**Kick-off: portable mains airless paint sprayer**

House painters who do whole rooms and façades want to spray unthinned wall paint straight from the pail. They carry the machine up stairs alone and clean it themselves at the end of the day. We need a portable electric airless sprayer for this trade, at 8,000 a year.

**Spraying**
- Feed one gun with at least 1.4 L/min at full pressure.
- Full pressure is 207 bar (3,000 psi), the rating of the guns and hoses that painters already own. It must be adjustable, and hold by itself when the gun shuts.
- Everything under pressure bears 310 bar without yielding. If the electrics fail, something that doesn't depend on them must limit the pressure below 310 bar.
- The gun hose has a 1/4-18 NPSM swivel nut; we supply the male end.

**Handling**
- At most 17 kg dry, and at most 500 mm high with all lines stowed, to go under a van shelf.
- One-handed carrying. The handle bears a 420 N snatch.
- Pressure is let off by hand without tools, with 50 N or less, in a wet glove.
- Paint screens come out for washing without tools.
- The pump's wearing parts can be reached on site with hand tools, without opening the drive.

**Supply and surroundings**
- 230 V from a 10 A socket, with a detachable lead that ends in an IEC C13 connector. Metal that can be touched is earthed.
- Long spells of work in air up to 40 °C, among dust and overspray.

**Our side**
We are a builder of small machines. We can't grind carbide, and final assembly is done at benches with hand tools and small presses.

**Design reasoning**

**What the pump has to do**

1. **Both strokes deliver.** A piston pump with a 20 mm bore and a 14 mm rod lets out about half its paint on each stroke, because the rod fills half the bore (area ratio 2.04). With an 18 mm stroke it moves π/4 × 20² × 18 = 5.65 mL a turn. The rod carries 20.7 MPa × 160 mm² = 3.3 kN, which is 30 Nm at the 9 mm crank. A pump that delivers on one stroke only would push the same volume against the whole bore: 6.5 kN and 58 Nm, with a pause at the gun every turn.

2. **Motor of 700 W at 4,000 rpm.** The pump needs 20.7 MPa × 5.65 cm³ / (2π × 13.18 × 0.85) = 1.66 Nm at the motor, averaged over a turn of the crank. The motor gives 1.67 Nm. I choose a permanent-magnet DC motor of 5.7 kg. An induction motor of this power weighs about 10 kg and would take the machine past 17 kg.

3. **Two gear stages.** 56/17 × 68/17 gives 13.18:1, so the crank turns at 304 rpm. One stage would need a wheel of 224 teeth, 179 mm across even at module 0.8. The largest wheel here is 87.5 mm over its tips and fits a housing 131 mm wide. The teeth are spur, so a plain straight stroke can press the wheels; helical teeth would run more quietly.

**Where the machine stands**

4. **Beside the pail, on two bent tubes.** A machine that stands on the pail with its pump in the paint saves the suction hose. But the drive and handle take 187 mm, and on a 370 mm pail that makes 557 mm. So the pump hangs upright at the front of a stand, the motor lies behind it, and a hose brings the paint. The legs are 28 × 1.5 mm steel tube, 285 mm apart, bent at 60 mm radius and welded under a 4 mm plate. Two drip cups sit on one leg, and the stowed strainer drips into the rear one.

5. **The handle lies over the motor,** the heaviest single piece. A 25 × 1.5 mm tube sits 30 mm deep in the drive housing and is held by one M6 screw. At 420 N it sees 420 × 120 / 614 mm³ = 82 MPa at the socket's mouth.

**A pump that comes off without opening the drive**

6. **Screwed in and jammed.** The pump body has an M36 × 1.5 thread into the housing's nose, and a lugged locknut. Height and outlet direction are set together. A 36 mm hatch gives access to the pump pin, which has an M5 thread so that a screw can draw it out. The pin sees 3,300 / (2 × 50 mm²) = 33 MPa in shear.

7. **No crosshead.** The throat nut and the packings' glands guide the piston rod. The 48 mm connecting rod pushes sideways with up to 3.3 kN × 0.19 = 630 N. A crosshead would spare the packings, but adds height and a sliding pair. How long the packings last without one has to be tested.

8. **Hard stainless valve seats,** since we can't grind carbide. They will wear sooner. The foot seat is therefore a loose ring, the same on both faces, so it can be turned over. Seat, ball and guide tip out when the foot housing is unscrewed.

**Holding and letting off pressure**

9. **One valve for priming, release and relief.** A spring holds a stem on a 2 mm seat with 83 N, so pressure lifts it at 83 / 3.14 mm² = 26.4 MPa, or 264 bar, without any electrics. A quarter turn of the lever rides up a cam and lifts the stem 1.3 mm. A separate relief valve would add another port and another seat that can clog.

10. **Screen behind a hand-turned cap.** An O-ring seals the filter cap, so hand tightness is enough. The prime valve branches off before the filter, so paint rushes back through the mesh when pressure is released. A moulded core keeps the mesh tube from collapsing.

11. **Pressure by motor speed.** A transducer and a knob steer a triac, which feeds the motor through a bridge rectifier. The two shed an estimated 10 W. They lie on a greased pad of the cast control box, which acts as heat sink and needs no opening for air.

**Making**

- *Drive housing, gear plate, control box, its cover, suction elbow:* die-cast A380, which 8,000 a year supports. They need draft, cored bosses, and stock on the seats to be machined. Two dowels line up the bearing bores of housing and gear plate.
- *Both gear wheels and the connecting rod:* sintered steel. Each needs one outline along the pressing direction.
- *Shafts and eccentric:* 16MnCr5, turned, case-hardened and ground. *Piston rod, piston valve, seats and prime stem:* 420 stainless, hardened.
- *Pump body, cylinder, foot housing, drain fittings:* 303 stainless turned from bar, with thread reliefs and lead-ins for the seals. *Throat nut:* brass.
- *Manifold and gauge block:* 6061-T6 extrusion, sawn, drilled and tapped, with straight crossing bores.
- *Stand plate, access cover, locknut:* stamped. *Legs, suction tube, drain elbow:* bent tube. *Cover gasket:* punched from 1 mm rubber sheet.
- *Shroud, fan, cups, knob, lever, cam base, filter core, tube clip:* injection moulded with even walls and draft.
- *Bought:* motor, needle bearings, packings, balls, hoses, 350 bar adapters, gauge, transducer, filter, strainer, electrical parts except the control board, screws.

**Assembly**

1. Weld and coat the stand; fit plugs and cups.
2. Build the pump: throat packing, locknut, throat nut, piston, cylinder, foot valve.
3. Press bearings and dowels into the gear plate; screw on the motor with its fan.
4. Insert the cluster, crank, connecting rod and thrust washers; close the housing.
5. Screw in the pump, pin it through the hatch, close the hatch.
6. Screw the drive to the stand; fit the shroud from behind.
7. Build the manifold and screw it to the control box; close the hole round the potentiometer's tab with silicone before the knob goes on; screw the box to the drive, fit the board, wire it, lay on the gasket and close the cover.
8. Fit the handle, pressure hose, suction line and drain line.
9. Test earth, insulation, priming, cut-off pressure, relief pressure and leaks. Give a valve that relieves above 285 bar the 75 N spring, and measure it again.

**Check against the brief**

| Target | Verdict |
|---|---|
| 1.4 L/min | To be tested: 5.65 mL × 304 × 0.9 filling = 1.55 L/min. The motor has less than 1% of torque in hand at 207 bar. If it stalls, a throw of 8.2 mm would take 9% off the torque and still feed 1.41 L/min. |
| 207 bar, adjustable, held | To be tested; the control law still has to be coded. |
| 310 bar without yielding | To be tested. The most stressed plain steel wall, 2.2 mm at the cylinder's O-ring groove, sees 166 MPa against 190. The crossing bores of pump body, manifold and gauge block need a proof test. |
| Relief below 310 bar | To be tested: 264 bar nominal, but spring tolerance and seal friction spread it over an estimated 217 to 309. One bar in hand is too little against a burst, so step 9 measures every valve. One that opens above 285 bar gets a spring of 75 N instead of 83, which brings it down by 8 / 3.14 mm² = 2.5 MPa, or 25 bar: the latest from 309 to 284. |
| 1/4-18 NPSM | Met: the adapter at the outlet has this male thread. |
| 17 kg | Met, 15.2 kg. |
| 500 mm | Met: 443 mm over the stowed drain hose, 408 over the grip. |
| One-handed carrying | To be tested: the pump hangs 88 mm in front of the grip, so the machine may dip at the nose. Its centre of mass has to be worked out, and the grip set over it. |
| 420 N on the handle | Tube met: 82 MPa, or 120 with the pull at the grip's rear end, against 235 for S235; the cast socket is to be tested. |
| 50 N at the release lever | To be tested; estimated 22 to 27 N. |
| Screens out without tools | Filter met: its cap unscrews by hand. Strainer to be tested: with sealant in its thread it might need a spanner on the hexagon, so it goes on by hand without any; whether it then draws air from a low pail has to be tested. |
| Pump parts on site | Met, through the hatch and by the locknut, but only with the machine laid down: the pump has to move 96 mm to leave the housing, and its foot stands 46 mm above the floor. |
| 230 V, 10 A, C13, earth | Inlet met; current estimated at 5.5 A behind an 8 A fuse. Earth is tested on every machine. Missed at the suction and drain tubes: PVC hoses part them from it, so they need conductive hoses or an earth wire. |
| 40 °C, dust, overspray | Missed at the mains inlet: wet paint could reach the mains there. A splash-proof inlet that takes a C13 has to be found, and a place for the fuse if it holds none. Paint could also get in under the box cover and through the hole for the potentiometer's tab, so the cover lies on a gasket and silicone closes the hole. Bare pads at the cover's four screws earth it and press the gasket from 1 mm to 0.8. Heat and sealing are to be tested; the power parts should stay under about 90 °C. |
| 8,000 a year | Not costed. |

**Weak spots**
- With a floor of 8.3 mm and sides of 9 mm, the lower corners of the housing's window would see an estimated ±60 MPa, about all the casting bears. Floor and sides are therefore 10 and 11 mm thick, at a cost of some 20 g. Bending stress falls with the square of the thickness, which leaves about 60 × (8.3 / 10)² = 41 MPa. The locknut must be kept tight. A crack could let the pump loose at 207 bar, so a fatigue test must still show the margin.
- Hooked on a rim, the suction tube reaches 321 mm down, but the strainer's upper slots only 309, so a 370 mm pail keeps its last 61 mm unless it is tipped or decanted. This stays open: a tube 61 mm longer would stand 55 mm higher when stowed, which makes 498 mm if the drain hose rises as much. Either the tube grows, or the buyer has to say whether tipping will do.

The model below still has the plain mains inlet. That, the unearthed tubes and the fatigue test of the window's corners hold up its release.

design.py (build123d, millimetres) builds the pieces and their assembly, and ends with product, the parts list, where each made piece names the folder of its shop programs. Its other words: bodies: what moves as one, the first standing still; joins: how the copies of a body hold; joints: a tree, each at 0 in the pose drawn; stops: copies that meet at the end of a range; loops: pins that close a linkage; couples: gears, screws, belts and cables; followers: pushed along until they touch; springs: their two ends; cables: drawn only; order: each copy with the way it comes from, and how far; show: about six seconds of the product at work; yearly: how many are made in a year; spec: the ratings, loads, sizes and flows of such a product; turn: leaves its place by turning; tolerances: datums, sizes and fits that matter, by piece. Part 1 of 4:

FILE: design.py
"""Airless paint sprayer on a tube stand: 230 V, 700 W, 207 bar, 1.5 L/min."""
from collections import namedtuple
from math import acos, atan2, cos, degrees, hypot, radians, sin, sqrt, tan

from build123d import *


# A turned piece: (diameter, z) from bottom to top, outside and inside, and its threads as (male, (d, pitch), from, to).
Round = namedtuple("Round", "outside inside threads", defaults=((), ()))
# A parallel key on the -Y side of its seat: the seat's diameter, the key's width, depth in the shaft, length, and the z of its middle.
Key = namedtuple("Key", "seat width sunk length at")
HOSE = (13.6, 1.411)  # 1/4-18 NPSM, for hose nuts
PIPE, PIPE_OUT = (13.2, 1.337), 2.5
M36, M32, M30, M27, M20, M18, M16, M12, M6 = (36, 1.5), (32, 1.5), (30, 1.5), (27, 1.5), (20, 1.5), (18, 1.5), (16, 1), (12, 1.25), (6, 1)
DRAFT, FACING, STOCK = 1.2, 0.5, 1.2
CUT, KEEP = Mode.SUBTRACT, Mode.INTERSECT

# Stand
TUBE, TUBE_WALL, LEG_BEND = 28, 1.5, 60
STAND_MIDDLE, TRACK, TOP_Z = 16, 285, 203  # the drive stands beside the middle of the legs
LEG = [(10, TRACK / 2, TUBE / 2), (-344, TRACK / 2, TUBE / 2), (-252, 52, TOP_Z), (-135, 15, TOP_Z), (-42, 15, TOP_Z)]
PLATE_T, PLATE = 4, [(-119, -66, 5), (-3, -66, 5), (-3, 66, 5), (-119, 66, 5)]
CUP_X, CUP_D, CUP_H, CUP_WALL = (-195, -65), 66, 78, 2
CUP_TAB, CUP_EYE, CUP_EYES, CUP_SEAT = (46, 61, 2.5), 13, [(-12.5, 50), (12.5, 50)], 17

# Drive, measured from the crank axis on the joint face: X across, Y up, Z toward the front
JOINT, CRANK_Z = 23, 321
THROW, ROD_LENGTH, JOURNAL = 9, 48, 40
MODULE_1, PINION, WHEEL = 0.8, 17, 56
MODULE_2, CLUSTER_PINION, CRANK_TEETH = 1.25, 17, 68
BACKLASH, CLUSTER_ANGLE = 0.12, -60
ROOT_RADIUS = 0.38  # of all teeth, in modules, as ISO 53 has it
CENTRES_1, CENTRES_2 = MODULE_1 * (PINION + WHEEL) / 2, MODULE_2 * (CLUSTER_PINION + CRANK_TEETH) / 2
CLUSTER_AT = (CENTRES_2 * cos(radians(CLUSTER_ANGLE)), CENTRES_2 * sin(radians(CLUSTER_ANGLE)))
MOTOR_AT = (CLUSTER_AT[0] - CENTRES_1, CLUSTER_AT[1])
CRANK_FACES, CLUSTER_FACES = (-3, 11, 33.5), (-15, -5, 12)
END_PLAY, THRUST_T, PRESS, CUP_PRESS = 0.4, 1, 0.02, 0.03  # drawn cups sit in R6 seats in aluminium
CRANK_BEARING, CLUSTER_BEARING = (16, 22, 12), (10, 14, 10)  # needle bearings HK1612 and HK1010: bore, outside, width
CRANK_THRUST, CLUSTER_THRUST = (28, 16.2), (18, 10.2)  # thrust washers
CRANK_KEY, CLUSTER_KEY = Key(16, 5, 3, 25, 11), Key(12, 4, 2.5, 8, -10)  # DIN 6885 A
CRANK_SHAFT = Round([(15, -16), (16, -15.4), (16, -2), (16 + PRESS, -1), (16 + PRESS, 31.5), (16, 32.5), (16, 45.9), (15, 46.5)])
ECCENTRIC = Round([(JOURNAL - 1, CRANK_FACES[1]), (JOURNAL, CRANK_FACES[1] + 1), (JOURNAL, CRANK_FACES[2] - 1), (JOURNAL - 1, CRANK_FACES[2])])
PINION_D = MODULE_2 * (CLUSTER_PINION + 2)
PINION_SHAFT = Round([(9, -26), (10, -25.4), (10, -14.8), (11.4, -14.8), (12 + PRESS, -14.2), (12 + PRESS, CLUSTER_FACES[1]), (PINION_D, CLUSTER_FACES[1]),
                      (PINION_D, CLUSTER_FACES[2]), (10, CLUSTER_FACES[2]), (10, 22.4), (9, 23)])
# Each axle: its place, the diameter and depth of its bearings' seats, and the Z of their mouths in gear plate and housing
AXLES = [(at, od - CUP_PRESS, width + 0.5, (ends[0] - END_PLAY - THRUST_T, ends[-1] + END_PLAY + THRUST_T))
         for at, (_, od, width), ends in (((0, 0), CRANK_BEARING, CRANK_FACES), (CLUSTER_AT, CLUSTER_BEARING, CLUSTER_FACES))]
NEEDLE_OD, ROD_T, BIG_END, SMALL_END, PIN, PIN_L = 47, 20, 58, 18, 8, 18  # needle bearing HK4020
NEEDLE_SEAT = NEEDLE_OD - 0.02  # the middle of N6
TANG, FORK, FORK_DEPTH, CLIP_WIRE, CLIP_BEND = 8, 8.4, 13, 1.5, 3
CLIP_W, CLIP_T = 12.5, PIN_L / 2 + CLIP_WIRE / 2
PIN_CLIP = [(CLIP_W, 2, 0), (CLIP_W, CLIP_T, 0), (-CLIP_W, CLIP_T, 0), (-CLIP_W, -CLIP_T, 0), (CLIP_W, -CLIP_T, 0), (CLIP_W, -2, 0)]
HALF_W, SHOULDER, FOOT_Y, FLANGE = 65.5, 54, -100, 7.5
SHIELD = [(21, -97, 4), (21, -79, 12), (HALF_W, -13, 8), (HALF_W, SHOULDER, 24)]
TOWER = [(31, SHOULDER, 8), (13, 85, 5)]
CROWN, CROWN_R = 54, 98
HATCH_AT, CHIN_TILT, HATCH_D = (-51, 41), 18, 36
CHIN, TOWER_TOP, TOWER_FOOT = 35.5, (85, 39), 32
NOSE = [(29, -145.2, 6), (41, -128, 16), (41, -92, 18), (22, -80, 3)]
WAIST, HAUNCH, SKIRT_FOOT = [(33, -93), (33, -87.5), (20.5, -79.5, 12), (36, -56)], [(40.7, -114), (40.7, -99.7, 10), (54, -99.7), (54, -96)], 12  # the nose blends into shield and skirt
HAUNCH_CORES, BOSS_RIB = [(-38.5, -101), (38.5, -101)], [(26, -62), (31, -56), (26, -55)]  # the rib ties the cluster's boss to the wall
BOSS_BLEND = 5  # the crank's boss blends into the front wall
WINDOW, NOSE_Y, NOSE_D, LIP = [(25.5, -134, 8), (30, -123.8, 22), (30, -97, 5)], -144, 52, 33
ROD_PASSAGE = (16, -88)  # diameter, and the Y where it ends
HATCH_SCREWS, HATCH_T, HATCH_R = [(-25.5, 0), (25.5, 0)], 1.5, 23
HANDLE_Y, HANDLE_D, HANDLE_L, SOCKET, SOCKET_D, HANDLE_SEAT = 69, 25, 202, 30, 25.4, 34
HANDLE_RECESS = 21.4
HANDLE_NUT = Round([(21, 0), (21.9, 0.5), (21.9, 7.5), (21, 8)], [(6, 0), (6, 8)], [(False, M6, 0, 8)])
LOW_BOLTS, TOP_BOLTS, DOWELS = [(-55, -54), (55, -54)], [(-46, 34), (46, 34)], [(-56.5, 4), (56.5, -80)]
SHROUD_SCREWS, TOWER_POCKET = [(-30, 41.5), (30, 41.5)], [(6, 53.6, 2), (27.5, 53.6, 2), (17.8, 70, 2)]
TRAY, TUB = [(62, FOOT_Y - STOCK, 4), (62, 51.5, 24)], [(62, FOOT_Y - STOCK, 4), (62, 16, 34)]
TRAY_D, TUB_D, PLATE_WALL, CRADLE, RAIL, BOLT_THREAD = 11, 29, 4, 95, 9, 13
FOOT_BOLTS = [(x, z) for x in (-55, 55) for z in (-38, -84)]
BOX_SIDE, BOX_BOLT_Y, BOX_BOLTS = -66, -36, (-38, -82)
MOTOR_D, MOTOR_L, MOTOR_PILOT, MOTOR_PCD, MOTOR_SHAFT = 90, 195, 28, 70, 11
MOTOR_SCREWS = [(x * MOTOR_PCD / sqrt(8), y * MOTOR_PCD / sqrt(8)) for x in (-1, 1) for y in (-1, 1)]
FAN_D, FAN_DISC, FAN_L, FAN_BORE, FAN_FLAT, FAN_GAP, BLADES = 80, 66, 16, 8, 3, 6, 8
FAN_GROOVE, FAN_SLOT, CIRCLIP_T, FAN_Z = 7.6, 0.9, 0.8, -MOTOR_L - FAN_GAP - FAN_L  # DIN 471
GRIP_L, GRIP_END, FLUTES = 111, 176, 8
GRIP = [(30, 0), (31.5, 1), (31.5, 4), (29.5, 6), (29.5, 17), (31.5, 19), (36, 52), (31.5, 86), (30, 89), (37, 107), (33, GRIP_L)]

# Shroud: at each Z the right half of its outline
SHROUD_WALL, SHROUD_TAIL, SHROUD_CORNER, SHROUD_MIDDLE = 2.5, 36, 34, -52
SHROUD = {0: [(64.6, -101.7, 8), (65.4, -61, 150), (65.1, 53.6, 25), (30, 54.4, 60)],
          -18: [(64.2, -101.4, 8), (65, -61, 150), (64.7, 53.2, 25), (30, 54, 60)],
          -43: [(63.5, -101, 10), (64.6, -61, 150), (63.5, 6, 25), (23, 26, 40)],
          -231: [(54, -97.6, 18), (61.5, -61, 90), (55, -17, 25), (21, 12, 30)]}
HUMP, HUMP_L, HUMP_POCKET = [(30.5, 52), (23, 67.5, 2)], 17, [(7, 48), (29.5, 48), (21.5, 65), (17, 65)]
SHROUD_FLOOR, SHROUD_SIDE = -98, -145
VENT_Y, VENT_H, VENT_X = (-21, -28, -35, -42, -49, -56, -67, -74, -81, -88), 3.6, [(2, 20), (24, 70)]

# Pump
PUMP_Z, BODY_H, BODY_FLATS, BORE, ROD = 122.5, 64.5, 40, 20, 14
PORT_Z, PORT_R, PORT_WAY = 29, 19, 135  # the outlet points to the rear and away from the manifold
PUMP_BODY = Round([(41, 0), (42, 0.5), (42, 41), (41, 41.5), (33.5, 41.5), (33.5, 44.5), (36, 44.5), (36, 63.4), (33.8, BODY_H)],
                  [(32, 0), (32, 11), (30.5, 11), (30.5, 13.5), (28, 15), (28, 21.5), (19, 21.5), (19, 37), (14.3, 37), (14.3, 40),
                   (22, 40), (22, 51), (23.5, 52.5), (25.5, 52.5), (25.5, 54.5), (27, 54.5), (27, BODY_H)],  # inside
                  [(True, M36, 44.5, BODY_H), (False, M32, 0, 11), (False, M27, 54.5, BODY_H)])
THROAT_PACKING, PACKING_H, PACKING_LIP, TAKE_UP = 40, 10, 0.6, 1.5  # the throat nut bears on its packing, and has this much left to go
NUT_NOSE = THROAT_PACKING + PACKING_H - BODY_H
THROAT_NUT = Round([(21, NUT_NOSE), (21.9, NUT_NOSE + 0.5), (21.9, -8), (24.8, -8), (27, -6.9), (27, -1.15), (24.5, -1.15), (24.5, TAKE_UP), (32, TAKE_UP), (32, 3),
                    (31, 3), (31, 11), (27, 11), (27, 14), (25, 15)], [(14.1, NUT_NOSE), (14.1, 7), (19, 7), (19, 15)], [(True, M27, -8, -1.15)])
NOTCHES, NOTCH_D, NOTCH_R, NOTCH_Z = 6, 4, 15.6, 4
CYLINDER_END, BORE_END, COLLAR, COLLAR_H, CYLINDER_FLATS, FLATS_END, CYLINDER_RING = -62, -40.5, 45, 7.5, 32, -37.5, 17.3
CYLINDER = Round([(35, CYLINDER_END), (36, -61.5), (36, -COLLAR_H), (46, -COLLAR_H), (52, -6), (52, -1.5), (46, 0),
                  (29.5, 0), (29.5, 3), (32, 3), (32, 8.4), (29.8, 9.5), (27.9, 9.5), (27.9, 16), (24.8, 16), (24.8, 18.65), (27.9, 18.65), (27.9, 20), (27, 21)],
                 [(30, CYLINDER_END), (30, -53.5), (28.5, -53.5), (28.5, -51), (26, -49.5), (26, BORE_END), (BORE, BORE_END), (BORE, 18), (22, 21)],  # inside
                 [(False, M30, CYLINDER_END, -53.5), (True, M32, 3, 9.5)])
# The foot housing clamps gasket, seat and guide against the end of the bore; unscrewed, it lets them and the ball tip out
FOOT_END, SEAT_Z, FOOT_HEX, FOOT_RING, FOOT_D, GASKET_T = -76, -58, 32, -46.8, 18, 1.6
FOOT_HOUSING = Round([(24.8, FOOT_END), (27, -74.9), (27, -69.15), (24.5, -69.15), (24.5, -66.5), (31.5, -66.5), (37, -66), (37, -63), (31.5, -62.5), (27.5, -62.5), (27.5, -59.85),
                      (30, -59.85), (30, -54.6), (27.8, -53.5), (25.9, -53.5), (25.9, -48.15), (22.8, -48.15), (22.8, -45.5), (25.9, -45.5), (25.9, -44.3), (25, -43.5)],
                     [(11, FOOT_END), (11, SEAT_Z - GASKET_T), (FOOT_D + 0.2, SEAT_Z - GASKET_T), (FOOT_D + 0.2, -43.5)],  # inside
                     [(True, M27, FOOT_END, -69.15), (True, M30, -59.85, -53.5)])
FOOT_BALL, FOOT_THROAT, FOOT_SEAT_H, FOOT_LIFT = 10, 8, 4, 3
FOOT_BALL_Z = FOOT_SEAT_H + sqrt(FOOT_BALL**2 - FOOT_THROAT**2) / 2
FOOT_SEAT = Round([(FOOT_D - 0.8, 0), (FOOT_D, 0.4), (FOOT_D, FOOT_SEAT_H - 0.4), (FOOT_D - 0.8, FOOT_SEAT_H)], [(FOOT_THROAT, 0), (FOOT_THROAT, FOOT_SEAT_H)])
GUIDE_ROOM, GUIDE_H, GUIDE_HOLES, GUIDE_HOLE, GUIDE_R = FOOT_BALL_Z + FOOT_BALL / 2 + FOOT_LIFT - FOOT_SEAT_H, BORE_END - SEAT_Z - FOOT_SEAT_H, 4, 4, 5.6
BALL_GUIDE = Round([(FOOT_D - 0.8, 0), (FOOT_D, 0.4), (FOOT_D, GUIDE_ROOM), (24, GUIDE_ROOM), (24, GUIDE_H - 0.4), (23.2, GUIDE_H)], [(FOOT_BALL + 0.5, 0), (FOOT_BALL + 0.5, GUIDE_ROOM), (0, GUIDE_ROOM)])
ROD_END, ROD_TOP, ROD_PORT, ROD_PORT_Z = -164, 9, 6, -146
TANG_SIDE = [(TANG / 2 - 1, ROD_TOP), (TANG / 2, ROD_TOP - 3), (TANG / 2, -11), (ROD / 2 + 1, -22)]  # a lead into the fork, and a ramp for the packing's lips
PISTON_BALL, PISTON_THROAT, PISTON_SEAT, PISTON_ROOM, LAND = 7, 5, 14.5, 23, BORE - 0.4  # the packing's glands guide the piston, and its lands stay clear of the bore
PISTON_BALL_Z = PISTON_SEAT + sqrt(PISTON_BALL**2 - PISTON_THROAT**2) / 2
PISTON_LIFT = PISTON_ROOM - PISTON_BALL_Z - PISTON_BALL / 2
PISTON_ROD = Round([(19.1, ROD_END), (LAND, -163.7), (LAND, -161), (17, -161), (17, -138), (16, -137.5), (13.5, -137.5), (13.5, -135.5), (ROD, -135.5), (ROD, 6), (12, ROD_TOP)],
                   [(12, ROD_END), (12, -151.6), (10.8, -151.6), (10.8, -149), (PISTON_BALL + 0.2, -149), (PISTON_BALL + 0.2, ROD_END + PISTON_ROOM), (0, ROD_END + PISTON_ROOM)], [(False, M12, ROD_END, -151.6)])
PISTON_VALVE = Round([(14, -16.5), (15, -16), (15, -13.5), (LAND, -13.5), (LAND, -PACKING_H), (ROD, -PACKING_H), (ROD, 0),
                      (10.3, 0), (10.3, 2), (12, 2), (12, 10.6), (10.3, 11.5), (10.3, PISTON_SEAT)],
                     [(PISTON_THROAT, -16.5), (PISTON_THROAT, PISTON_SEAT)], [(True, M12, 2, 11.5)])
VALVE_FLATS = 13
LOCKNUT_T, LOCKNUT_D, LUG_D, LUG_W, LUGS = 5, 47, 55, 8, 6
NIPPLE_HEX, NIPPLE_OFF, NIPPLE_END = 16, 3 + PIPE_OUT, 14
HOSE_SEAT = [(6, NIPPLE_END - 1.8 / tan(radians(30))), (9.6, NIPPLE_END)]  # the 60 degree cone that an NPSM swivel seals on
NIPPLE, UNION = [Round([(11.6, -NIPPLE_END), (PIPE[0], -13), (PIPE[0], -3), (15.5, -3), (18.6, -2.1), (18.6, 2.1), (15.5, 3), (top[0], 3), (top[0], 13), (11.6, NIPPLE_END)],
                       [(6, -NIPPLE_END), *mouth], [(True, PIPE, -NIPPLE_END, -3), (True, top, 3, NIPPLE_END)]) for top, mouth in ((HOSE, HOSE_SEAT), (PIPE, [(6, NIPPLE_END)]))]

# Suction and drain lines
SWIVEL_Z, SWIVEL_HEX, ELBOW_Z, ELBOW_W, ELBOW_FRONT, SPIGOT_END, ELBOW_BORE = 40, 32, 23, 24, 23, 52, 13
ELBOW_BOSS, ELBOW_TOP, ELBOW_THREAD, STEM_KEY = 22, 16, 10.5, 10  # a hexagon key screws the stem into the elbow
SWIVEL_NUT = Round([(31.5, 0), (37, 1.6), (37, 6.75), (34, 6.75), (34, 8.25), (37, 8.25), (37, 13.4), (31.5, 15)], [(18.3, 0), (18.3, 2.5), (25.5, 2.5), (25.5, 6), (27, 6), (27, 15)], [(False, M27, 6, 15)])
SWIVEL_STEM = Round([(14.6, -10.5), (16, -9.8), (16, -2.5), (14.6, -2.5), (14.6, -1), (18, -1), (18, 2.5), (24.5, 2.5), (24.5, 4.8)],
                    [(STEM_KEY + 0.2, -10.5), (STEM_KEY + 0.2, 4.8)], [(True, M16, -10.5, -2.5)])
SUCTION_D, SUCTION_WALL, SUCTION_BEND, SUCTION_HOSE_D, SUCTION_GRIP = 20, 2, 50, 25, 27
STRAINER_AT, LEAN, SUCTION_L, SUCTION_TURN, SUCTION_ARM, STRAINER_DEPTH = (-202, -131, 117), 25, 342, 124, 128, 12
SUCTION_RUN = [(82, 0, 23), (115, 4, 31), (140, 28, 43), (143, 68, 59), (120, 112, 84), (90, 148, 112), (51, 178, 157), (7, 192, 202),
               (-48, 188, 249), (-99, 168, 287), (-154, 138, 312), (-198, 98, 328), (-220, 56, 340), (-230, 2, 355), (-218, -80, 385)]
DRAIN_D, DRAIN_WALL, DRAIN_HOSE_D, DRAIN_GRIP, DRAIN_BEND, DRAIN_TURN, DRAIN_WAY = 10, 1, 13, 18, 25, 110, 55
DRAIN_APART, DRAIN_SIDE, DRAIN_START, DRAIN_L, CLIP_AT = 32, 114, 57, 166, 120
DRAIN_RUN = [(-73, -28, 163), (-52, 45, 170), (-38, 88, 163), (-24, 128, 171), (-18, 155, 202), (-25, 164, 245), (-49, 153, 279), (-128, 111, 326),
             (-174, 74, 344), (-202, 36, 355), (-211, -19, 371), (-191, -100, 406), (-170, -176, 433), (-181, -234, 426), (-182, -242, 397), (-190, -226, 367)]
FITTING_HEX, FITTING_L, FITTING_SOCKET = 16, 16, 8
DRAIN_FITTING = Round([(10.2, -8), (12, -7.1), (12, -2), (10, -2), (10, 0), (15.5, 0), (18.6, 0.9), (18.6, 12), (14.5, 13), (14.5, FITTING_L)],
                      [(6, -8), (6, FITTING_L - FITTING_SOCKET), (10.1, FITTING_L - FITTING_SOCKET), (10.1, FITTING_L)], [(True, M12, -8, -2)])
SUCTION_FERRULE, DRAIN_FERRULE, GASKET = (28.3, 24), (15.1, 12.6), (24, 12, 2)  # the ferrules as crimped
BELL_D, BELL_L, BELL_NECK = 40, 32, 12
CLIP_H, CLIP_WALL, CLIP_NOTCH, CLIP_JAWS = 26, 1.6, 4, [(SUCTION_D - 0.5, 55), (DRAIN_D - 0.3, 63)]  # free bore, and half the mouth's angle

# Manifold, measured from the filter's axis on its front face
MANIFOLD_AT, MANIFOLD_L, MANIFOLD_W, MANIFOLD_Z, FLANGE_T, FLANGE_TOP = (-24, -93, 220), 122, 26.5, (-25, 28), 9, 51
MANIFOLD_SECTION = [(-MANIFOLD_W, MANIFOLD_Z[0], 6), (MANIFOLD_W, MANIFOLD_Z[0], 6), (MANIFOLD_W, FLANGE_TOP, 1), (MANIFOLD_W - FLANGE_T, FLANGE_TOP, 1),
                    (MANIFOLD_W - FLANGE_T, MANIFOLD_Z[1], 1), (-MANIFOLD_W, MANIFOLD_Z[1], 6)]
FILTER_BORE, FILTER_LEAD = [(36, 14), (34.5, 17), (32, 29), (24, 75), (22.5, 84)], 8  # diameter and depth; the radius that leads the filter into its socket
MANIFOLD_BOLTS, MANIFOLD_BOLT_Z, VALVE_X, VALVE_Z, VALVE_DEPTH, DRAIN_Y = (-25, -72), 42, -98, -5, 21.5, -13.5
GALLERY, INLET, SENSOR_Y, OUTLET_AT, OUTLET_ANGLE, OUTLET_SPOT, OUTLET_SINK = (3, -3), (13, -4), 3, (-44, -2), 30, 23, 4

PEG_HOLE, VALVE_THREAD, OUTLET_DEPTH, SENSOR_WELL = (-106, 9), 11.5, 18.5, (26, 9)
FILTER_D, FILTER_L, FILTER_ID = 22.3, 121.5, 17
FILTER_CAP = Round([(30.5, -27), (31.9, -26), (31.9, -24.5), (28, -24.5), (28, -21.35), (31.9, -21.35), (31.9, -13), (33.8, -13), (36, -11.9), (36, -3), (33.5, -3), (33.5, 0),
                    (41, 0), (42, 0.5), (42, 44), (44, 45), (48, 45), (48, 48.5), (45, 50)], [(24.5, -27), (22.5, -25), (22.5, 38), (0, 38)], [(True, M36, -13, -3)])
CAP_RING, CAP_GRIP, CAP_GRIP_D, CAP_RIBS = -22.9, (1, 45), 48, 16
BLOCK, BLOCK_L, GAUGE_X, BLOCK_ELBOW_X, GAUGE_D, GAUGE_L, GAUGE_ZERO = 25, 50, -23, -39, 58, 32, -35

HOSE_STUDS, HOSE_WAY, HOSE_D, HOSE_END, HOSE_RUN = (34.5, 25.5), 90, 12, 42, [(-79, 69, 153), (-111, 75, 158), (-171, 50, 171), (-190, 21, 177)]  # a loop under the motor
SEAT_T, ORIFICE, PRIME_LIFT, PRIME_HEX = 3, 2, 1.3, 22
SEAT_TOP = GASKET_T + SEAT_T - VALVE_DEPTH
PRIME_SEAT = Round([(15.4, 0), (16.2, 0.4), (16.2, SEAT_T - 0.4), (15.4, SEAT_T)], [(ORIFICE, 0), (ORIFICE, SEAT_T)])
PRIME_BODY = Round([(15, SEAT_TOP), (15.5, -16.6), (15.5, -10), (18, -8.75), (18, -2), (15.6, -2), (15.6, 1), (21.5, 1), (25.5, 2.2), (25.5, 6.8), (21.5, 8), (15.5, 8), (15.5, 16.5), (14.5, 17)],
                   [(12.8, SEAT_TOP), (12.8, -11), (12, -9.9), (12, 15), (5.1, 15), (5.1, 17)], [(True, M18, -10, -2)])  # the stem's ring clears the cross holes and enters on a 20 degree cone
PRIME_STEM = Round([(0.8, -0.6), (4.5, 1.25), (4.5, 5.9), (11.3, 5.9), (11.9, 6.2), (11.9, 7.9), (9.6, 7.9), (9.6, 9.9), (11.9, 9.9), (11.9, 11.9), (5, 11.9), (5, 39.5), (4.4, 39.8)])
STEM_COLLAR, STEM_RING, STEM_PIN, CROSS_PIN = 11.9, 8.9, 37.3, 2.5
SPRING_WIRE, SPRING_D, SPRING_L, SPRING_FREE, SPRING_COILS = 1.5, 11, 18.7, 31, 8  # 83 N on the shut valve: it relieves at 264 bar; the 75 N spring for late valves is the same, but 30 long when free
CAM_D, CAM_H, CAM_DEEP, CAM_NOTCH, CAM_SLOPE, CAM_LUG = 29, 12.3, 2.4, 0.45, 17, 3
LEVER_D, LEVER_H, LEVER_GAP, LEVER_REACH, LEVER_FIN, LEVER_T, RIB_R = 25, 12, 2, 33, 21, 3.2, 1.6
LEVER_PIN = SEAT_TOP + PRIME_LIFT + STEM_PIN - CAM_H - LEVER_GAP

# Control box, measured from the middle of its back: X toward the pump, Y up, Z toward the cover
BOX_AT, BOX_W, BOX_H, BOX_D, BOX_WALL, BOX_STEP = (-93.5, BOX_SIDE, 309), 141, 118, 54, 3, -36
BOX = [(BOX_W / 2, -BOX_H / 2, 5.5), (BOX_W / 2, BOX_H / 2, 5.5)]
COVER_SCREWS = [(x * (BOX_W / 2 - 5.5), y * (BOX_H / 2 - 5.5)) for x in (-1, 1) for y in (-1, 1)]
COVER_WALL, COVER_SEAT, COVER_RIM, COVER_H, COVER_GAP = 2.2, 4.2, 5.5, 13, 0.8  # bare pads at the screws earth the cover, and leave this gap for its gasket
COVER_DOME = [(-69.5, -58, 5), (69.5, -58, 5), (69.5, 48, 6), (-69.5, 30.5, 6)]
LABEL = [(-62, -48, 7), (58, -48, 7), (58, 33, 7), (-62, 14, 7)]
DIAL_AT, DIAL, DIAL_T, DIAL_R, PEG_D, PEG_H, PEG_ANGLE = (37.5, 29), (51, 44), 1, (18.5, 21), 5, 7, -104
KNOB_D, KNOB_H, KNOB_TIP, KNOB_TIP_R, KNOB_GAP, KNOB_ANGLE = 21, 25, 17, 2, 0.6, 14
POT_TURN, POT_TAB, POT_SHAFT, POT_FLAT, KNOB_SCREW_Z, KNOB_SCREW_L = 300, 7.8, 26, 1.5, 17, 8
KNOB_FLANK = degrees(acos((KNOB_D / 2 - KNOB_TIP_R) / KNOB_TIP))
PEG_R = (KNOB_D + PEG_D) / 2 / cos(radians(KNOB_FLANK - (360 - POT_TURN) / 2))
SWITCH_AT, INLET_AT, INLET_CUT = (20, 33), (-19, 33), (27.5, 32)  # IEC 60320 C14 inlet
BOARD_AT, BOARD, BOARD_T, BOARD_Z = (15, 7.5), (98, 78), 1.6, 16
BOARD_HOLES = [(x * (BOARD[0] / 2 - 4.5), y * (BOARD[1] / 2 - 4.5)) for x in (-1, 1) for y in (-1, 1)]
BOARD_BOSSES = [(BOARD_AT[0] + x, BOARD_AT[1] + y) for x, y in BOARD_HOLES]
# Triac and bridge lie under the board on a bare, greased pad of the box, which cools them; their screws are reached through the board
SINK_Z, SINK = 11, [(-42, -8.5, 2), (-22, -8.5, 2), (-19, -11, 2), (-9, -11, 2), (-9, 6, 2), (-42, 6, 2)]
SINK_CORE = [(-39, -5.5, 1), (-12, -5.5, 1), (-12, -2.5, 1), (-39, -2.5, 1)]
TRIAC_AT, TRIAC_TAB, BRIDGE_AT, BRIDGE_T, DRIVER_HOLE = (-14, 1), 1.3, (-32, 1), 3.5, 7
TRIAC_LEADS, BRIDGE_LEADS = [(-2.54, -20.1), (0, -15), (2.54, -20.1)], [(5.08 * (k - 1.5), -15) for k in range(4)]  # from their screws; staggered for creepage
SINK_SCREWS = [(BOARD_AT[0] + x, BOARD_AT[1] + y) for x, y in (TRIAC_AT, BRIDGE_AT)]
# The board's plugs for mains, motor, potentiometer, transducer and thermal switch: first pin, angle, pitch
PLUGS = {"J1": ((-34, 32.5), 0, 7.92), "J2": ((-25, -33), 0, 7.92), "J3": ((20, -31), 0, 2.5), "J4": ((31.5, -31), 0, 2.5), "J5": ((32, 9), 0, 2.5)}
GROMMET_AT, GROMMET_HOLE, GROMMET_PANEL, SENSOR_HOLE, SENSOR_D, TOGGLE_PIVOT = (-42, -6), 12, 2, 18, 14, 7.8
EARTH_STUDS, EARTH_Z = {(-54, -23): 20, (-45, 44): -90}, 11  # for the inlet's and the motor's earth wire: place and angle

# Frames
DRIVE = Plane((-JOINT, 0, CRANK_Z), (0, 1, 0), (1, 0, 0))
CONTROL = Plane(BOX_AT, (1, 0, 0), (0, -1, 0))
SIDE, PLAN = Plane.YZ, Plane((0, 0, 0), (1, 0, 0), (0, -1, 0))  # sketches in (Y, Z) and in (X, Z)
HATCH = Plane((0, *HATCH_AT))
LEANING = (BOX_D - DIAL_AT[1]) * tan(radians(DRAFT)), (BOX_D - INLET_AT[1]) * tan(radians(DRAFT))
TOP_WALL = Plane((DIAL_AT[0], BOX_H / 2 - LEANING[0], DIAL_AT[1]), (1, 0, 0), (0, cos(radians(DRAFT)), -sin(radians(DRAFT))))
REAR_WALL = Plane((LEANING[1] - BOX_W / 2, 0, INLET_AT[1]), (0, 1, 0), (-cos(radians(DRAFT)), 0, -sin(radians(DRAFT))))
OUTLET = Plane((OUTLET_AT[0], -MANIFOLD_W, OUTLET_AT[1]), (0, 0, 1), (sin(radians(OUTLET_ANGLE)), -cos(radians(OUTLET_ANGLE)), 0)).offset(-OUTLET_SINK)
PRIME = Plane((VALVE_X, -MANIFOLD_W, VALVE_Z), (1, 0, 0), (0, -1, 0))
MANIFOLD_PORTS = Plane((-MANIFOLD_L, *INLET), z_dir=(-1, 0, 0)), Plane((VALVE_X, SENSOR_Y, MANIFOLD_Z[1] - SENSOR_WELL[1])), Plane((VALVE_X, DRAIN_Y, MANIFOLD_Z[0]), z_dir=(0, 0, -1))
PUMP_PORT = Plane((PORT_R * cos(radians(PORT_WAY)), PORT_R * sin(radians(PORT_WAY)), PORT_Z), (0, 0, 1), (cos(radians(PORT_WAY)), sin(radians(PORT_WAY)), 0))
SUCTION = Plane(STRAINER_AT, (1, 0, 0), (0, -sin(radians(LEAN)), cos(radians(LEAN))))
BOX_BOLTS_AT = [(z - JOINT - BOX_AT[0], CRANK_Z + BOX_BOLT_Y - BOX_AT[2]) for z in BOX_BOLTS]
FLANGE_BOLTS_AT = [(MANIFOLD_AT[0] + x - BOX_AT[0], MANIFOLD_AT[2] + MANIFOLD_BOLT_Z - BOX_AT[2]) for x in MANIFOLD_BOLTS]
STEP_Z = BOX_SIDE - (MANIFOLD_AT[1] + MANIFOLD_W - FLANGE_T)
SENSOR_AT = (MANIFOLD_AT[0] + VALVE_X - BOX_AT[0], BOX_SIDE - MANIFOLD_AT[1] - SENSOR_Y)
FLOOR = Plane((SENSOR_AT[0], (BOX_D - SENSOR_AT[1]) * tan(radians(DRAFT)) - BOX_H / 2, SENSOR_AT[1]), (1, 0, 0), (0, -cos(radians(DRAFT)), -sin(radians(DRAFT))))
SUCTION_TUBE = [(0, 0, -STRAINER_DEPTH), (0, 0, SUCTION_L), (0, SUCTION_ARM * sin(radians(SUCTION_TURN)), SUCTION_L + SUCTION_ARM * cos(radians(SUCTION_TURN)))]
DRAIN_LEG = DRAIN_BEND * tan(radians(DRAIN_TURN / 2))
DRAIN_ELBOW = [(0, 0, 0), (0, 0, 21 + DRAIN_LEG), ((DRAIN_LEG + 24) * sin(radians(DRAIN_TURN)), 0, 21 + DRAIN_LEG + (DRAIN_LEG + 24) * cos(radians(DRAIN_TURN)))]


def polar(r, angle):
    return r * cos(radians(angle)), r * sin(radians(angle))


def both(half):
    """The whole of a symmetric outline from its right half, listed upward."""
    return [*half, *[(-x, *rest) for x, *rest in reversed(half)]]


def inset(points, t):
    """A counter-clockwise outline of (x, y, corner radius), set in by t."""
    out = []
    for a, b, c in zip([points[-1], *points], points, [*points[1:], points[0]]):
        u, v = (Vector(b[:2]) - Vector(a[:2])).normalized(), (Vector(c[:2]) - Vector(b[:2])).normalized()
        move = Vector(-u.Y - v.Y, u.X + v.X) * t / (1 + u.dot(v))
        out.append((b[0] + move.X, b[1] + move.Y, *[max(r - t if u.cross(v).Z > 0 else r + t, 2) for r in b[2:]]))
    return out


def outline(points):
    with BuildSketch() as face:
        Polygon(*[p[:2] for p in points], align=None)
        for x, y, *radius in points:
            if radius:
                fillet(face.vertices().sort_by_distance((x, y, 0))[0], *radius)
    return face.face()


def prism(section, z0, z1, draft=0, plane=Plane.XY):
    """An outline at z0, extruded to z1 and narrowing by the draft."""
    face = plane.offset(z0) * (outline(section) if isinstance(section, list) else section)
    way = plane.z_dir * (z1 - z0)
    solid = Solid.extrude(face, way)
    sides = solid.faces().filter_by(lambda f: abs(f.normal_at().dot(plane.z_dir)) < 0.5)
    return solid.draft(sides, Plane(face.center(), z_dir=way), draft) if draft else solid


def post(d, z0, z1, at=(0, 0), draft=0, plane=Plane.XY):
    """A round of diameter d at z0, narrowing to z1 by the draft."""
    base = Plane(plane.from_local_coords((*at, z0)), plane.x_dir, plane.z_dir * (1 if z1 > z0 else -1))
    h = abs(z1 - z0)
    return Solid.make_cone(d / 2, d / 2 - h * tan(radians(draft)), h, base) if draft else Solid.make_cylinder(d / 2, h, base)


def box(x, y, z):
    return Solid.make_box(x[1] - x[0], y[1] - y[0], z[1] - z[0], Plane((x[0], y[0], z[0])))


def turned(outside, inside=(), threads=()):
    back = [*([(0, outside[-1][1])] if not inside or not inside[-1][0] else []), *reversed(inside), *([] if inside else [(0, outside[0][1])])]
    with BuildPart() as piece:
        with BuildSketch(Plane.XZ):
            Polygon(*[(d / 2, z) for d, z in [*outside, *back]], align=None)
        revolve(axis=Axis.Z)
    return piece.part


def sleeve(d, bore, length):
    return turned([(d, 0), (d, length)], [(bore, 0), (bore, length)])


def flats(across, z0, z1):
    """What a mill takes off a round to leave two flats."""
    return [box((-across, across), y, (z0, z1)) for y in ((across / 2, across * 2), (-across * 2, -across / 2))]


def hexagon(across, z0, z1, draft=0):
    return prism([polar(across / sqrt(3), 60 * k) for k in range(6)], z0, z1, draft)


def swept(path, d, bore):
    with BuildPart() as piece:
        with BuildSketch(Plane(path @ 0, z_dir=path % 0)):
            Circle(d / 2)
            if bore:
                Circle(bore / 2, mode=CUT)
        sweep(path=path)
    return piece.part


def bent(corners, radius, d, wall=0):
    with BuildLine() as path:
        FilletPolyline(*corners, radius=radius)
    return swept(path.wire(), d, wall and d - 2 * wall)


def hose(start, end, run, grip, d, bore):
    """From the tip of one spigot to the tip of another; start and end are planes that point away from their spigots."""
    with BuildLine() as path:
        Line(start.origin - start.z_dir * grip, start.origin)
        Spline(start.origin, *run, end.origin, tangents=(start.z_dir, -end.z_dir), tangent_scalars=(1, 1))
        Line(end.origin, end.origin - end.z_dir * grip)
    return swept(path.wire(), d, bore)


def tip(corners, plane):
    a, b = (plane.from_local_coords(p) for p in corners[-2:])
    return Plane(b, z_dir=b - a)


def gear(module, teeth, phase):
    """Involute teeth of 20 degrees, one of them centred on the phase angle."""
    pitch = module * teeth / 2
    base, root, top = pitch * cos(radians(20)), pitch - 1.25 * module, pitch + module
    roll = lambda r: degrees(tan(acos(min(base / r, 1))) - acos(min(base / r, 1)))
    half = lambda r: 90 / teeth - degrees(BACKLASH / 4 / pitch) + roll(pitch) - roll(r)
    low = max(base, root)
    with BuildSketch() as face:
        with BuildLine():
            for a in [phase + 360 * k / teeth for k in range(teeth)]:
                for side in (-1, 1):
                    ThreePointArc(*[polar(r, a + side * half(r)) for r in (low, (low + top) / 2, top)])
                    if low > root:
                        Line(polar(root, a + side * half(low)), polar(low, a + side * half(low)))
                Line(polar(top, a - half(top)), polar(top, a + half(top)))
                Line(polar(root, a + half(low)), polar(root, a + 360 / teeth - half(low)))
        make_face()
        fillet(vertices().filter_by(lambda v: hypot(v.X, v.Y) < root + 0.01), ROOT_RADIUS * module)
    return face.face()


# ---- Stand ----

def leg_corners(side):
    return [(x, side * y, z) for x, y, z in LEG]


def make_near_leg():
    with BuildPart() as leg:
        add(bent(leg_corners(-1), LEG_BEND, TUBE, TUBE_WALL))
        for x in CUP_X:
            add(post(3.2, TUBE / 2, TUBE + 1, (x, -TRACK / 2)), mode=CUT)
    return leg.part


def make_far_leg():
    return bent(leg_corners(1), LEG_BEND, TUBE, TUBE_WALL)


def make_stand_plate():
    with BuildPart() as plate:
        with BuildSketch():
            add(outline(PLATE))
            with Locations(*[(z, x) for x, z in FOOT_BOLTS]):
                Circle(3.3, mode=CUT)
        extrude(amount=PLATE_T)
    return plate.part


def cup_body(wall):
    top, low = CUP_D / 2 - wall, CUP_D / 2 - 2.7 - wall
    with BuildPart() as body:
        with BuildSketch(Plane.XZ):
            add(outline([(0, 2 + wall), (low, 2 + wall, 17 - wall), (top, CUP_H), (0, CUP_H)]))
        revolve(axis=Axis.Z)
        add(post(TUBE + 2 * wall, -CUP_D, CUP_D, plane=SIDE), mode=CUT)
    return body.part


def make_drip_cup():
    width, reach, thick = CUP_TAB
    with BuildPart() as cup:
        add(cup_body(0))
        add(prism(both([(31, 8), (width / 2, 30, 25), (width / 2, reach, 11)]), CUP_H, CUP_H - thick, 2))
        add(cup_body(CUP_WALL), mode=CUT)
        add(post(11, TUBE / 2 + 0.5, CUP_SEAT, draft=3))
        add(post(4.5, 0, CUP_SEAT), mode=CUT)
        for at in CUP_EYES:
            add(post(CUP_EYE, CUP_H - thick - 1, CUP_H, at, 2), mode=CUT)
    return cup.part


# ---- Drive ----

def housing_body(wall, tower=()):
    """The gear case: a shield in front view, crowned in plan, sloping back at chin and tower."""
    slope, front = tan(radians(CHIN_TILT)), CROWN + 1
    chin, brow = [HATCH_AT[0] + (z - HATCH_AT[1]) / slope for z in (CHIN, front)]
    side = [(-110, -10), (100, -10), (100, TOWER_TOP[1] - 4), (TOWER_FOOT - 4, front), (brow, front), (chin, CHIN, 20), (-110, CHIN)]
    with BuildPart() as body:
        add(prism(inset(both([*SHIELD, *tower]), wall * 1.4), 0, 60, DRAFT))
        add(post(2 * (CROWN_R - wall), -120, 120, (0, CROWN - CROWN_R), plane=PLAN), mode=KEEP)
        add(prism(inset(side, wall), -80, 80, plane=SIDE), mode=KEEP)
    return body.part


def housing_skirt(wall):
    """The flange and the chamfered skirt behind the shield."""
    with BuildPart() as skirt:
        add(prism(inset(both([(HALF_W, FOOT_Y, 6), (HALF_W, 0)]), wall * 1.4), 0, 30, DRAFT))
        add(prism(inset(both([(70, -10), (70, FLANGE - 3.5), (44, 24, 6)]), wall), -10, 110, plane=PLAN), mode=KEEP)
        add(prism(inset([(-110, -10), (10, -10), (10, 26), (-68, 26), (-89, SKIRT_FOOT, 6), (-110, SKIRT_FOOT)], wall), -80, 80, plane=SIDE), mode=KEEP)
    return skirt.part


def hatch_core():
    return post(HATCH_D, 0, -10, draft=3, plane=HATCH)


def housing_recesses():
    """What the front die sinks in: the pump window, the hatch and the bolts' counterbores."""
    window = prism(inset(both(WINDOW), -1.1), 56, 4, DRAFT)
    bolts = [post(17, 50, FLANGE, at, DRAFT) for at in LOW_BOLTS]
    return [window, *bolts, post(HANDLE_RECESS, 56, HANDLE_SEAT, (0, HANDLE_Y), 2), hatch_core(), prism(inset(hatch_outline(), -1.6), 15, 0, 4, HATCH)]


def nose_core():
    return post(M36[0] - 2, 147, 130, (0, JOINT), 2, PLAN)


def housing_casting():
    with BuildPart() as room:
        add(housing_skirt(4))
        add(prism(both([(41, -150), (41, -93)]), 31, 0, DRAFT), mode=CUT)
        add(prism(both([(37.5, -93.8, 2.2), (20, -82.7, 3)]), 0, 29.5, DRAFT))
        add([housing_body(4), prism(both([(28, 30, 3), (28, 50.5, 3)]), 0, 44.5, 0.6)])
        add([prism([(side * x, y, r) for x, y, r in TOWER_POCKET][::side], 0, 39, DRAFT) for side in (-1, 1)])
        add([post(10.4, 58, 0, at, 0.6) for at in TOP_BOLTS + DOWELS] + [post(26.4, 58, 0, at, DRAFT) for at in LOW_BOLTS], mode=CUT)
        add([post(10, 15, -11, at, 2, HATCH) for at in HATCH_SCREWS], mode=CUT)
        add([prism(inset(hatch_outline(), -5), 15, -4, 4, HATCH), prism(BOSS_RIB, 40, 20, DRAFT)], mode=CUT)
        for at, od, _, (_, seat) in AXLES:
            add(Pos(at) * Rot(0, 0, -90) * post(od + 7 + (58 - seat) / 24, 58, seat - FACING, draft=DRAFT), mode=CUT)
        fillet([e for e in room.edges() if e.bounding_box().min.Z > CHIN and hypot(e.center().X, e.center().Y) < CRANK_BEARING[1]], BOSS_BLEND)
    with BuildPart() as nose:
        add(prism(both(NOSE), 0, 45, DRAFT))
        add(prism([(-150, 0), (-70, 0), (-70, 38.5), (-85, 38.5, 6), (-101, LIP, 20), (-150, LIP)], -50, 50, plane=SIDE), mode=KEEP)
        fillet([e for e in nose.edges() if e.bounding_box().min.Z > 30 and sharp(nose.part, e)], 2.5)
        add(prism(both([(21, -102), (21, -70)]), 45, CHIN - 1, 8), mode=CUT)
    with BuildPart() as ring:
        add(prism(both([(28, NOSE[0][1]), (28, -130)]), 0, 52, DRAFT))
        add(post(NOSE_D, 125, 150, (0, JOINT), plane=PLAN), mode=KEEP)
    with BuildPart() as casting:
        add(housing_body(0, TOWER))
        fillet([e for e in casting.edges() if e.bounding_box().min.Z > 20 and e.center().Y > -75 and sharp(casting.part, e)], 3.5)
        add([housing_skirt(0), nose.part, ring.part, prism(inset(hatch_outline(), -1.5), -9, 0, 4, HATCH)])
        add([prism(both(WAIST), 0, CHIN, DRAFT), prism(both(HAUNCH), 0, SKIRT_FOOT, DRAFT)])
        add([room.part, *housing_recesses(), nose_core(), *[post(4.5, 0, 7, at, 3) for at in HAUNCH_CORES]], mode=CUT)
        add(post(HANDLE_D - 0.2, 0, SOCKET - 0.5, (0, HANDLE_Y), DRAFT), mode=CUT)
        extrude(faces().filter_by(Plane.XY).group_by(Axis.Z)[0], FACING)
        for (at, od, _, (_, seat)), floor in zip(AXLES, (50, 35.5)):
            add(post(od - 0.5, seat - 1, floor, at, 2), mode=CUT)
    return casting.part


def sharp(solid, edge):
    a, b = [f.normal_at(edge @ 0.5) for f in solid.faces() if any(edge.is_same(e) for e in f.edges())]
    return a.get_angle(b) > 5


def make_drive_housing():
    with BuildPart() as housing:
        add(housing_casting())
        add(box((-70, 70), (NOSE_Y, 90), (0, 60)), mode=KEEP)
        add([post(M36[0], 130, 150, (0, JOINT), plane=PLAN), post(ROD_PASSAGE[0], -ROD_PASSAGE[1], 100, (0, JOINT), plane=PLAN)], mode=CUT)
        add([post(SOCKET_D, 0, SOCKET, (0, HANDLE_Y)), post(6.6, 0, 50, (0, HANDLE_Y))], mode=CUT)
        for at, od, depth, (_, seat) in AXLES:
            add([post(od + 10, seat - 1, seat, at), post(od, seat, seat + depth, at)], mode=CUT)
        add([post(6.6, 0, FLANGE, at) for at in LOW_BOLTS] + [post(5.03, 0, 9, at) for at in DOWELS], mode=CUT)
        add([tapped(5, 0.8, 11, Plane((*at, 0), z_dir=(0, 0, -1))) for at in TOP_BOLTS], mode=CUT)
        add([tapped(4, 0.7, 7.5, Plane(HATCH.from_local_coords(at), z_dir=HATCH.z_dir)) for at in HATCH_SCREWS], mode=CUT)
    return housing.part


def drilled(d, depth, face):
    """A blind hole with the drill's point, under the origin of a face."""
    return face * turned([(0.01, -depth - 0.3 * d), (d, -depth), (d, 0.01)])


def tapped(d, pitch, depth, face):
    core, bottom = round(d - pitch, 1), -depth - 2 * pitch
    return face * turned([(0.01, bottom - 0.3 * core), (core, bottom), (core, -depth), (d, -depth), (d, 0.01)])


def plate_cores():
    """The pins of the rear die: the motor's pilot hole and the backs of the low bolts' holes."""
    return [post(MOTOR_PILOT - 0.6, -TUB_D, -TUB_D + PLATE_WALL, MOTOR_AT, 2), *[post(8, -TUB_D, -BOLT_THREAD, at, 2) for at in LOW_BOLTS]]

def plate_casting():
    rect = lambda x0, x1, y0, y1, r=3: [(x0, y0, r), (x1, y0, r), (x1, y1, r), (x0, y1, r)]
    foot, side, floor = FOOT_Y - STOCK, BOX_SIDE - STOCK, PLATE_WALL - TUB_D
    with BuildPart() as room:
        add(prism(inset(both(TRAY), PLATE_WALL + 0.4), 0, PLATE_WALL - TRAY_D, 2))
        add([prism(inset(both(TUB), PLATE_WALL + 0.4), 0, floor, 2), prism(rect(side + 5.5, -40, foot + PLATE_WALL + 0.4, -24), 0, floor, 2)])
        add([prism(rect(*sorted((x * 0.885, x * 1.5)), y - 6.4, y + 6.4, 6.3), -TUB_D, 0, 2) for x, y in LOW_BOLTS] + [post(10, -TUB_D, 0, at, 0.8) for at in DOWELS], mode=CUT)
        add(prism(rect(-13, 13, 0, 15), -TUB_D, PLATE_WALL - TRAY_D, 2), mode=CUT)
        add([post(10.2, -TRAY_D, 0, at, 2) for at in TOP_BOLTS] + [prism(rect(x - 4.5, x + 4.5, y - 4.5, 55), -TRAY_D, 0, 2) for x, y in SHROUD_SCREWS], mode=CUT)
        for at, od, _, (seat, _) in AXLES:
            add(post(od + 9, -TUB_D, seat + FACING, at, 2), mode=CUT)
    with BuildPart() as casting:
        add([prism(both(TRAY), 0, -TRAY_D, 2), prism(both(TUB), 0, -TUB_D, 2)])
        for section in [rect(-60, 60, foot, FOOT_Y + 5), rect(side, side + 7, foot, BOX_BOLT_Y + 20), rect(side, BOX_SIDE + RAIL, BOX_BOLT_Y - 8, BOX_BOLT_Y + 8),
                        rect(side, -47, foot, FOOT_Y + RAIL), rect(47, 62, foot, FOOT_Y + RAIL)]:
            add(prism(section, 0, -CRADLE, 0.6))
        add([room.part, *plate_cores(), *[post(4.7, 0, -BOLT_THREAD, at, 1.5) for at in LOW_BOLTS]], mode=CUT)
        extrude(faces().filter_by(Plane.XY).group_by(Axis.Z)[-1], FACING)
        for at, od, _, (seat, _) in AXLES:
            add(post(od - 0.5, seat + 1, floor - 0.5, at, 2), mode=CUT)
    return casting.part


def make_gear_plate():
    with BuildPart() as plate:
        add(plate_casting())
        add(box((BOX_SIDE, 70), (FOOT_Y, 70), (-CRADLE, 0)), mode=KEEP)
        add(post(MOTOR_PILOT, -TUB_D, -TUB_D + PLATE_WALL, MOTOR_AT), mode=CUT)
        add([post(5.5, -TUB_D, -TUB_D + PLATE_WALL, (MOTOR_AT[0] + x, MOTOR_AT[1] + y)) for x, y in MOTOR_SCREWS], mode=CUT)
        for at, od, depth, (seat, _) in AXLES:
            add([post(od + 10, seat + 0.6, seat, at), post(od, seat, seat - depth, at)], mode=CUT)
        for places, d, depth in ((TOP_BOLTS, 5.5, TRAY_D), (SHROUD_SCREWS, 4, TRAY_D), (DOWELS, 5, 8), (LOW_BOLTS, 6, BOLT_THREAD)):
            add([post(d, 0, -depth, at) for at in places], mode=CUT)
        add([post(6, -FOOT_Y, -FOOT_Y - RAIL, at, plane=PLAN) for at in FOOT_BOLTS], mode=CUT)
        add([post(6, BOX_SIDE, BOX_SIDE + RAIL, (BOX_BOLT_Y, z), plane=SIDE) for z in BOX_BOLTS], mode=CUT)
    return plate.part


def key_place(key):
    return Pos(0, key.sunk - key.seat / 2, key.at) * PLAN.location * Rot(0, 0, 90)


def keyway(key):
    with BuildPart() as slot:
        with BuildSketch(key_place(key)):
            SlotOverall(key.length, key.width)
        extrude(amount=key.width)
    return slot.part


def key_slot(key):
    w = key.width / 2 + 0.05
    return both([(w, key.sunk - key.seat / 2 - key.width - 0.5, 0.5), (w, 0)])


def keyed_bore(key, stock=0):
    return post(key.seat - 2 * stock, -50, 50).fuse(prism(key_slot(key), -50, 50))


def hub(section, faces, key, stock=0):
    with BuildPart() as piece:
        add(prism(section, *faces))
        add(keyed_bore(key, stock), mode=CUT)
    return piece.part


def make_crank_gear():
    return hub(gear(MODULE_2, CRANK_TEETH, CLUSTER_ANGLE), CRANK_FACES[:2], CRANK_KEY)


def make_eccentric():
    with BuildPart() as eccentric:
        add(Pos(0, -THROW) * turned(*ECCENTRIC))
        add(keyed_bore(CRANK_KEY), mode=CUT)
    return eccentric.part


def make_cluster_gear():
    return hub(gear(MODULE_1, WHEEL, 180), CLUSTER_FACES[:2], CLUSTER_KEY)


def make_crank_shaft():
    with BuildPart() as shaft:
        add(turned(*CRANK_SHAFT))
        add(keyway(CRANK_KEY), mode=CUT)
    return shaft.part


def make_pinion_shaft():
    with BuildPart() as shaft:
        add(turned(*PINION_SHAFT))
        add(post(PINION_D + 1, *CLUSTER_FACES[1:]), mode=CUT)
        add(prism(gear(MODULE_2, CLUSTER_PINION, CLUSTER_ANGLE), *CLUSTER_FACES[1:]))
        add(keyway(CLUSTER_KEY), mode=CUT)
    return shaft.part


def rod_outline():
    with BuildSketch() as section:
        Circle(BIG_END / 2)
        with Locations((0, -ROD_LENGTH / 2)):
            SlotCenterToCenter(ROD_LENGTH, SMALL_END, rotation=90)
        fillet(vertices().filter_by(lambda v: abs(hypot(v.X, v.Y) - BIG_END / 2) < 0.01 and v.Y < -10), 8)
    return section.face()


def rod_compact():
    with BuildPart() as rod:
        extrude(rod_outline(), ROD_T / 2, both=True)
        for side in (-1, 1):  # grooves for the clip
            add(prism([(-ROD_LENGTH + y, side * z) for y, z in ((-0.8, PIN_L / 2), (0.8, PIN_L / 2), (1.1, ROD_T / 2), (-1.1, ROD_T / 2))][::side], -20, 20, plane=SIDE), mode=CUT)
    return rod.part


def make_connecting_rod():
    with BuildPart() as rod:
        add(rod_compact())
        add([post(NEEDLE_SEAT, -ROD_T, ROD_T), post(PIN + 0.03, -ROD_T, ROD_T, (0, -ROD_LENGTH))], mode=CUT)
        add(prism([(-70, -FORK / 2), (FORK_DEPTH - ROD_LENGTH, -FORK / 2, 4.1), (FORK_DEPTH - ROD_LENGTH, FORK / 2, 4.1), (-70, FORK / 2)], -20, 20, plane=SIDE), mode=CUT)
    return rod.part


def make_pin_clip():
    return bent(PIN_CLIP, CLIP_BEND, CLIP_WIRE)


def hatch_outline():
    ear, a = HATCH_SCREWS[1][0], degrees(acos((HATCH_R - 6) / HATCH_SCREWS[1][0]))
    return [(ear + 6 / cos(radians(a)), 0, 6), (0, HATCH_R / sin(radians(a)), HATCH_R), (-ear - 6 / cos(radians(a)), 0, 6), (0, -HATCH_R / sin(radians(a)), HATCH_R)]


def make_access_cover():
    with BuildPart() as cover:
        add(prism(hatch_outline(), 0, HATCH_T))
        add([post(4.5, 0, HATCH_T, at) for at in HATCH_SCREWS], mode=CUT)
    return cover.part


def make_fan():
    with BuildPart() as fan:
        add([post(FAN_DISC, FAN_L, FAN_L - 2, draft=DRAFT), post(FAN_BORE + 5.5, FAN_L, 0, draft=DRAFT)])
        with PolarLocations(0, BLADES):
            add(prism([(5, -0.9), (FAN_D / 2, -0.9), (FAN_D / 2, 0.9), (5, 0.9)], FAN_L, 2, DRAFT))
        with BuildSketch():
            Circle(FAN_BORE / 2 - 0.02)
            split(bisect_by=Plane.YZ.offset(FAN_FLAT), keep=Keep.BOTTOM)
        extrude(amount=FAN_L, mode=CUT)
        add(post(FAN_BORE + 0.4, 0, FAN_L / 2, draft=DRAFT), mode=CUT)
    return fan.part
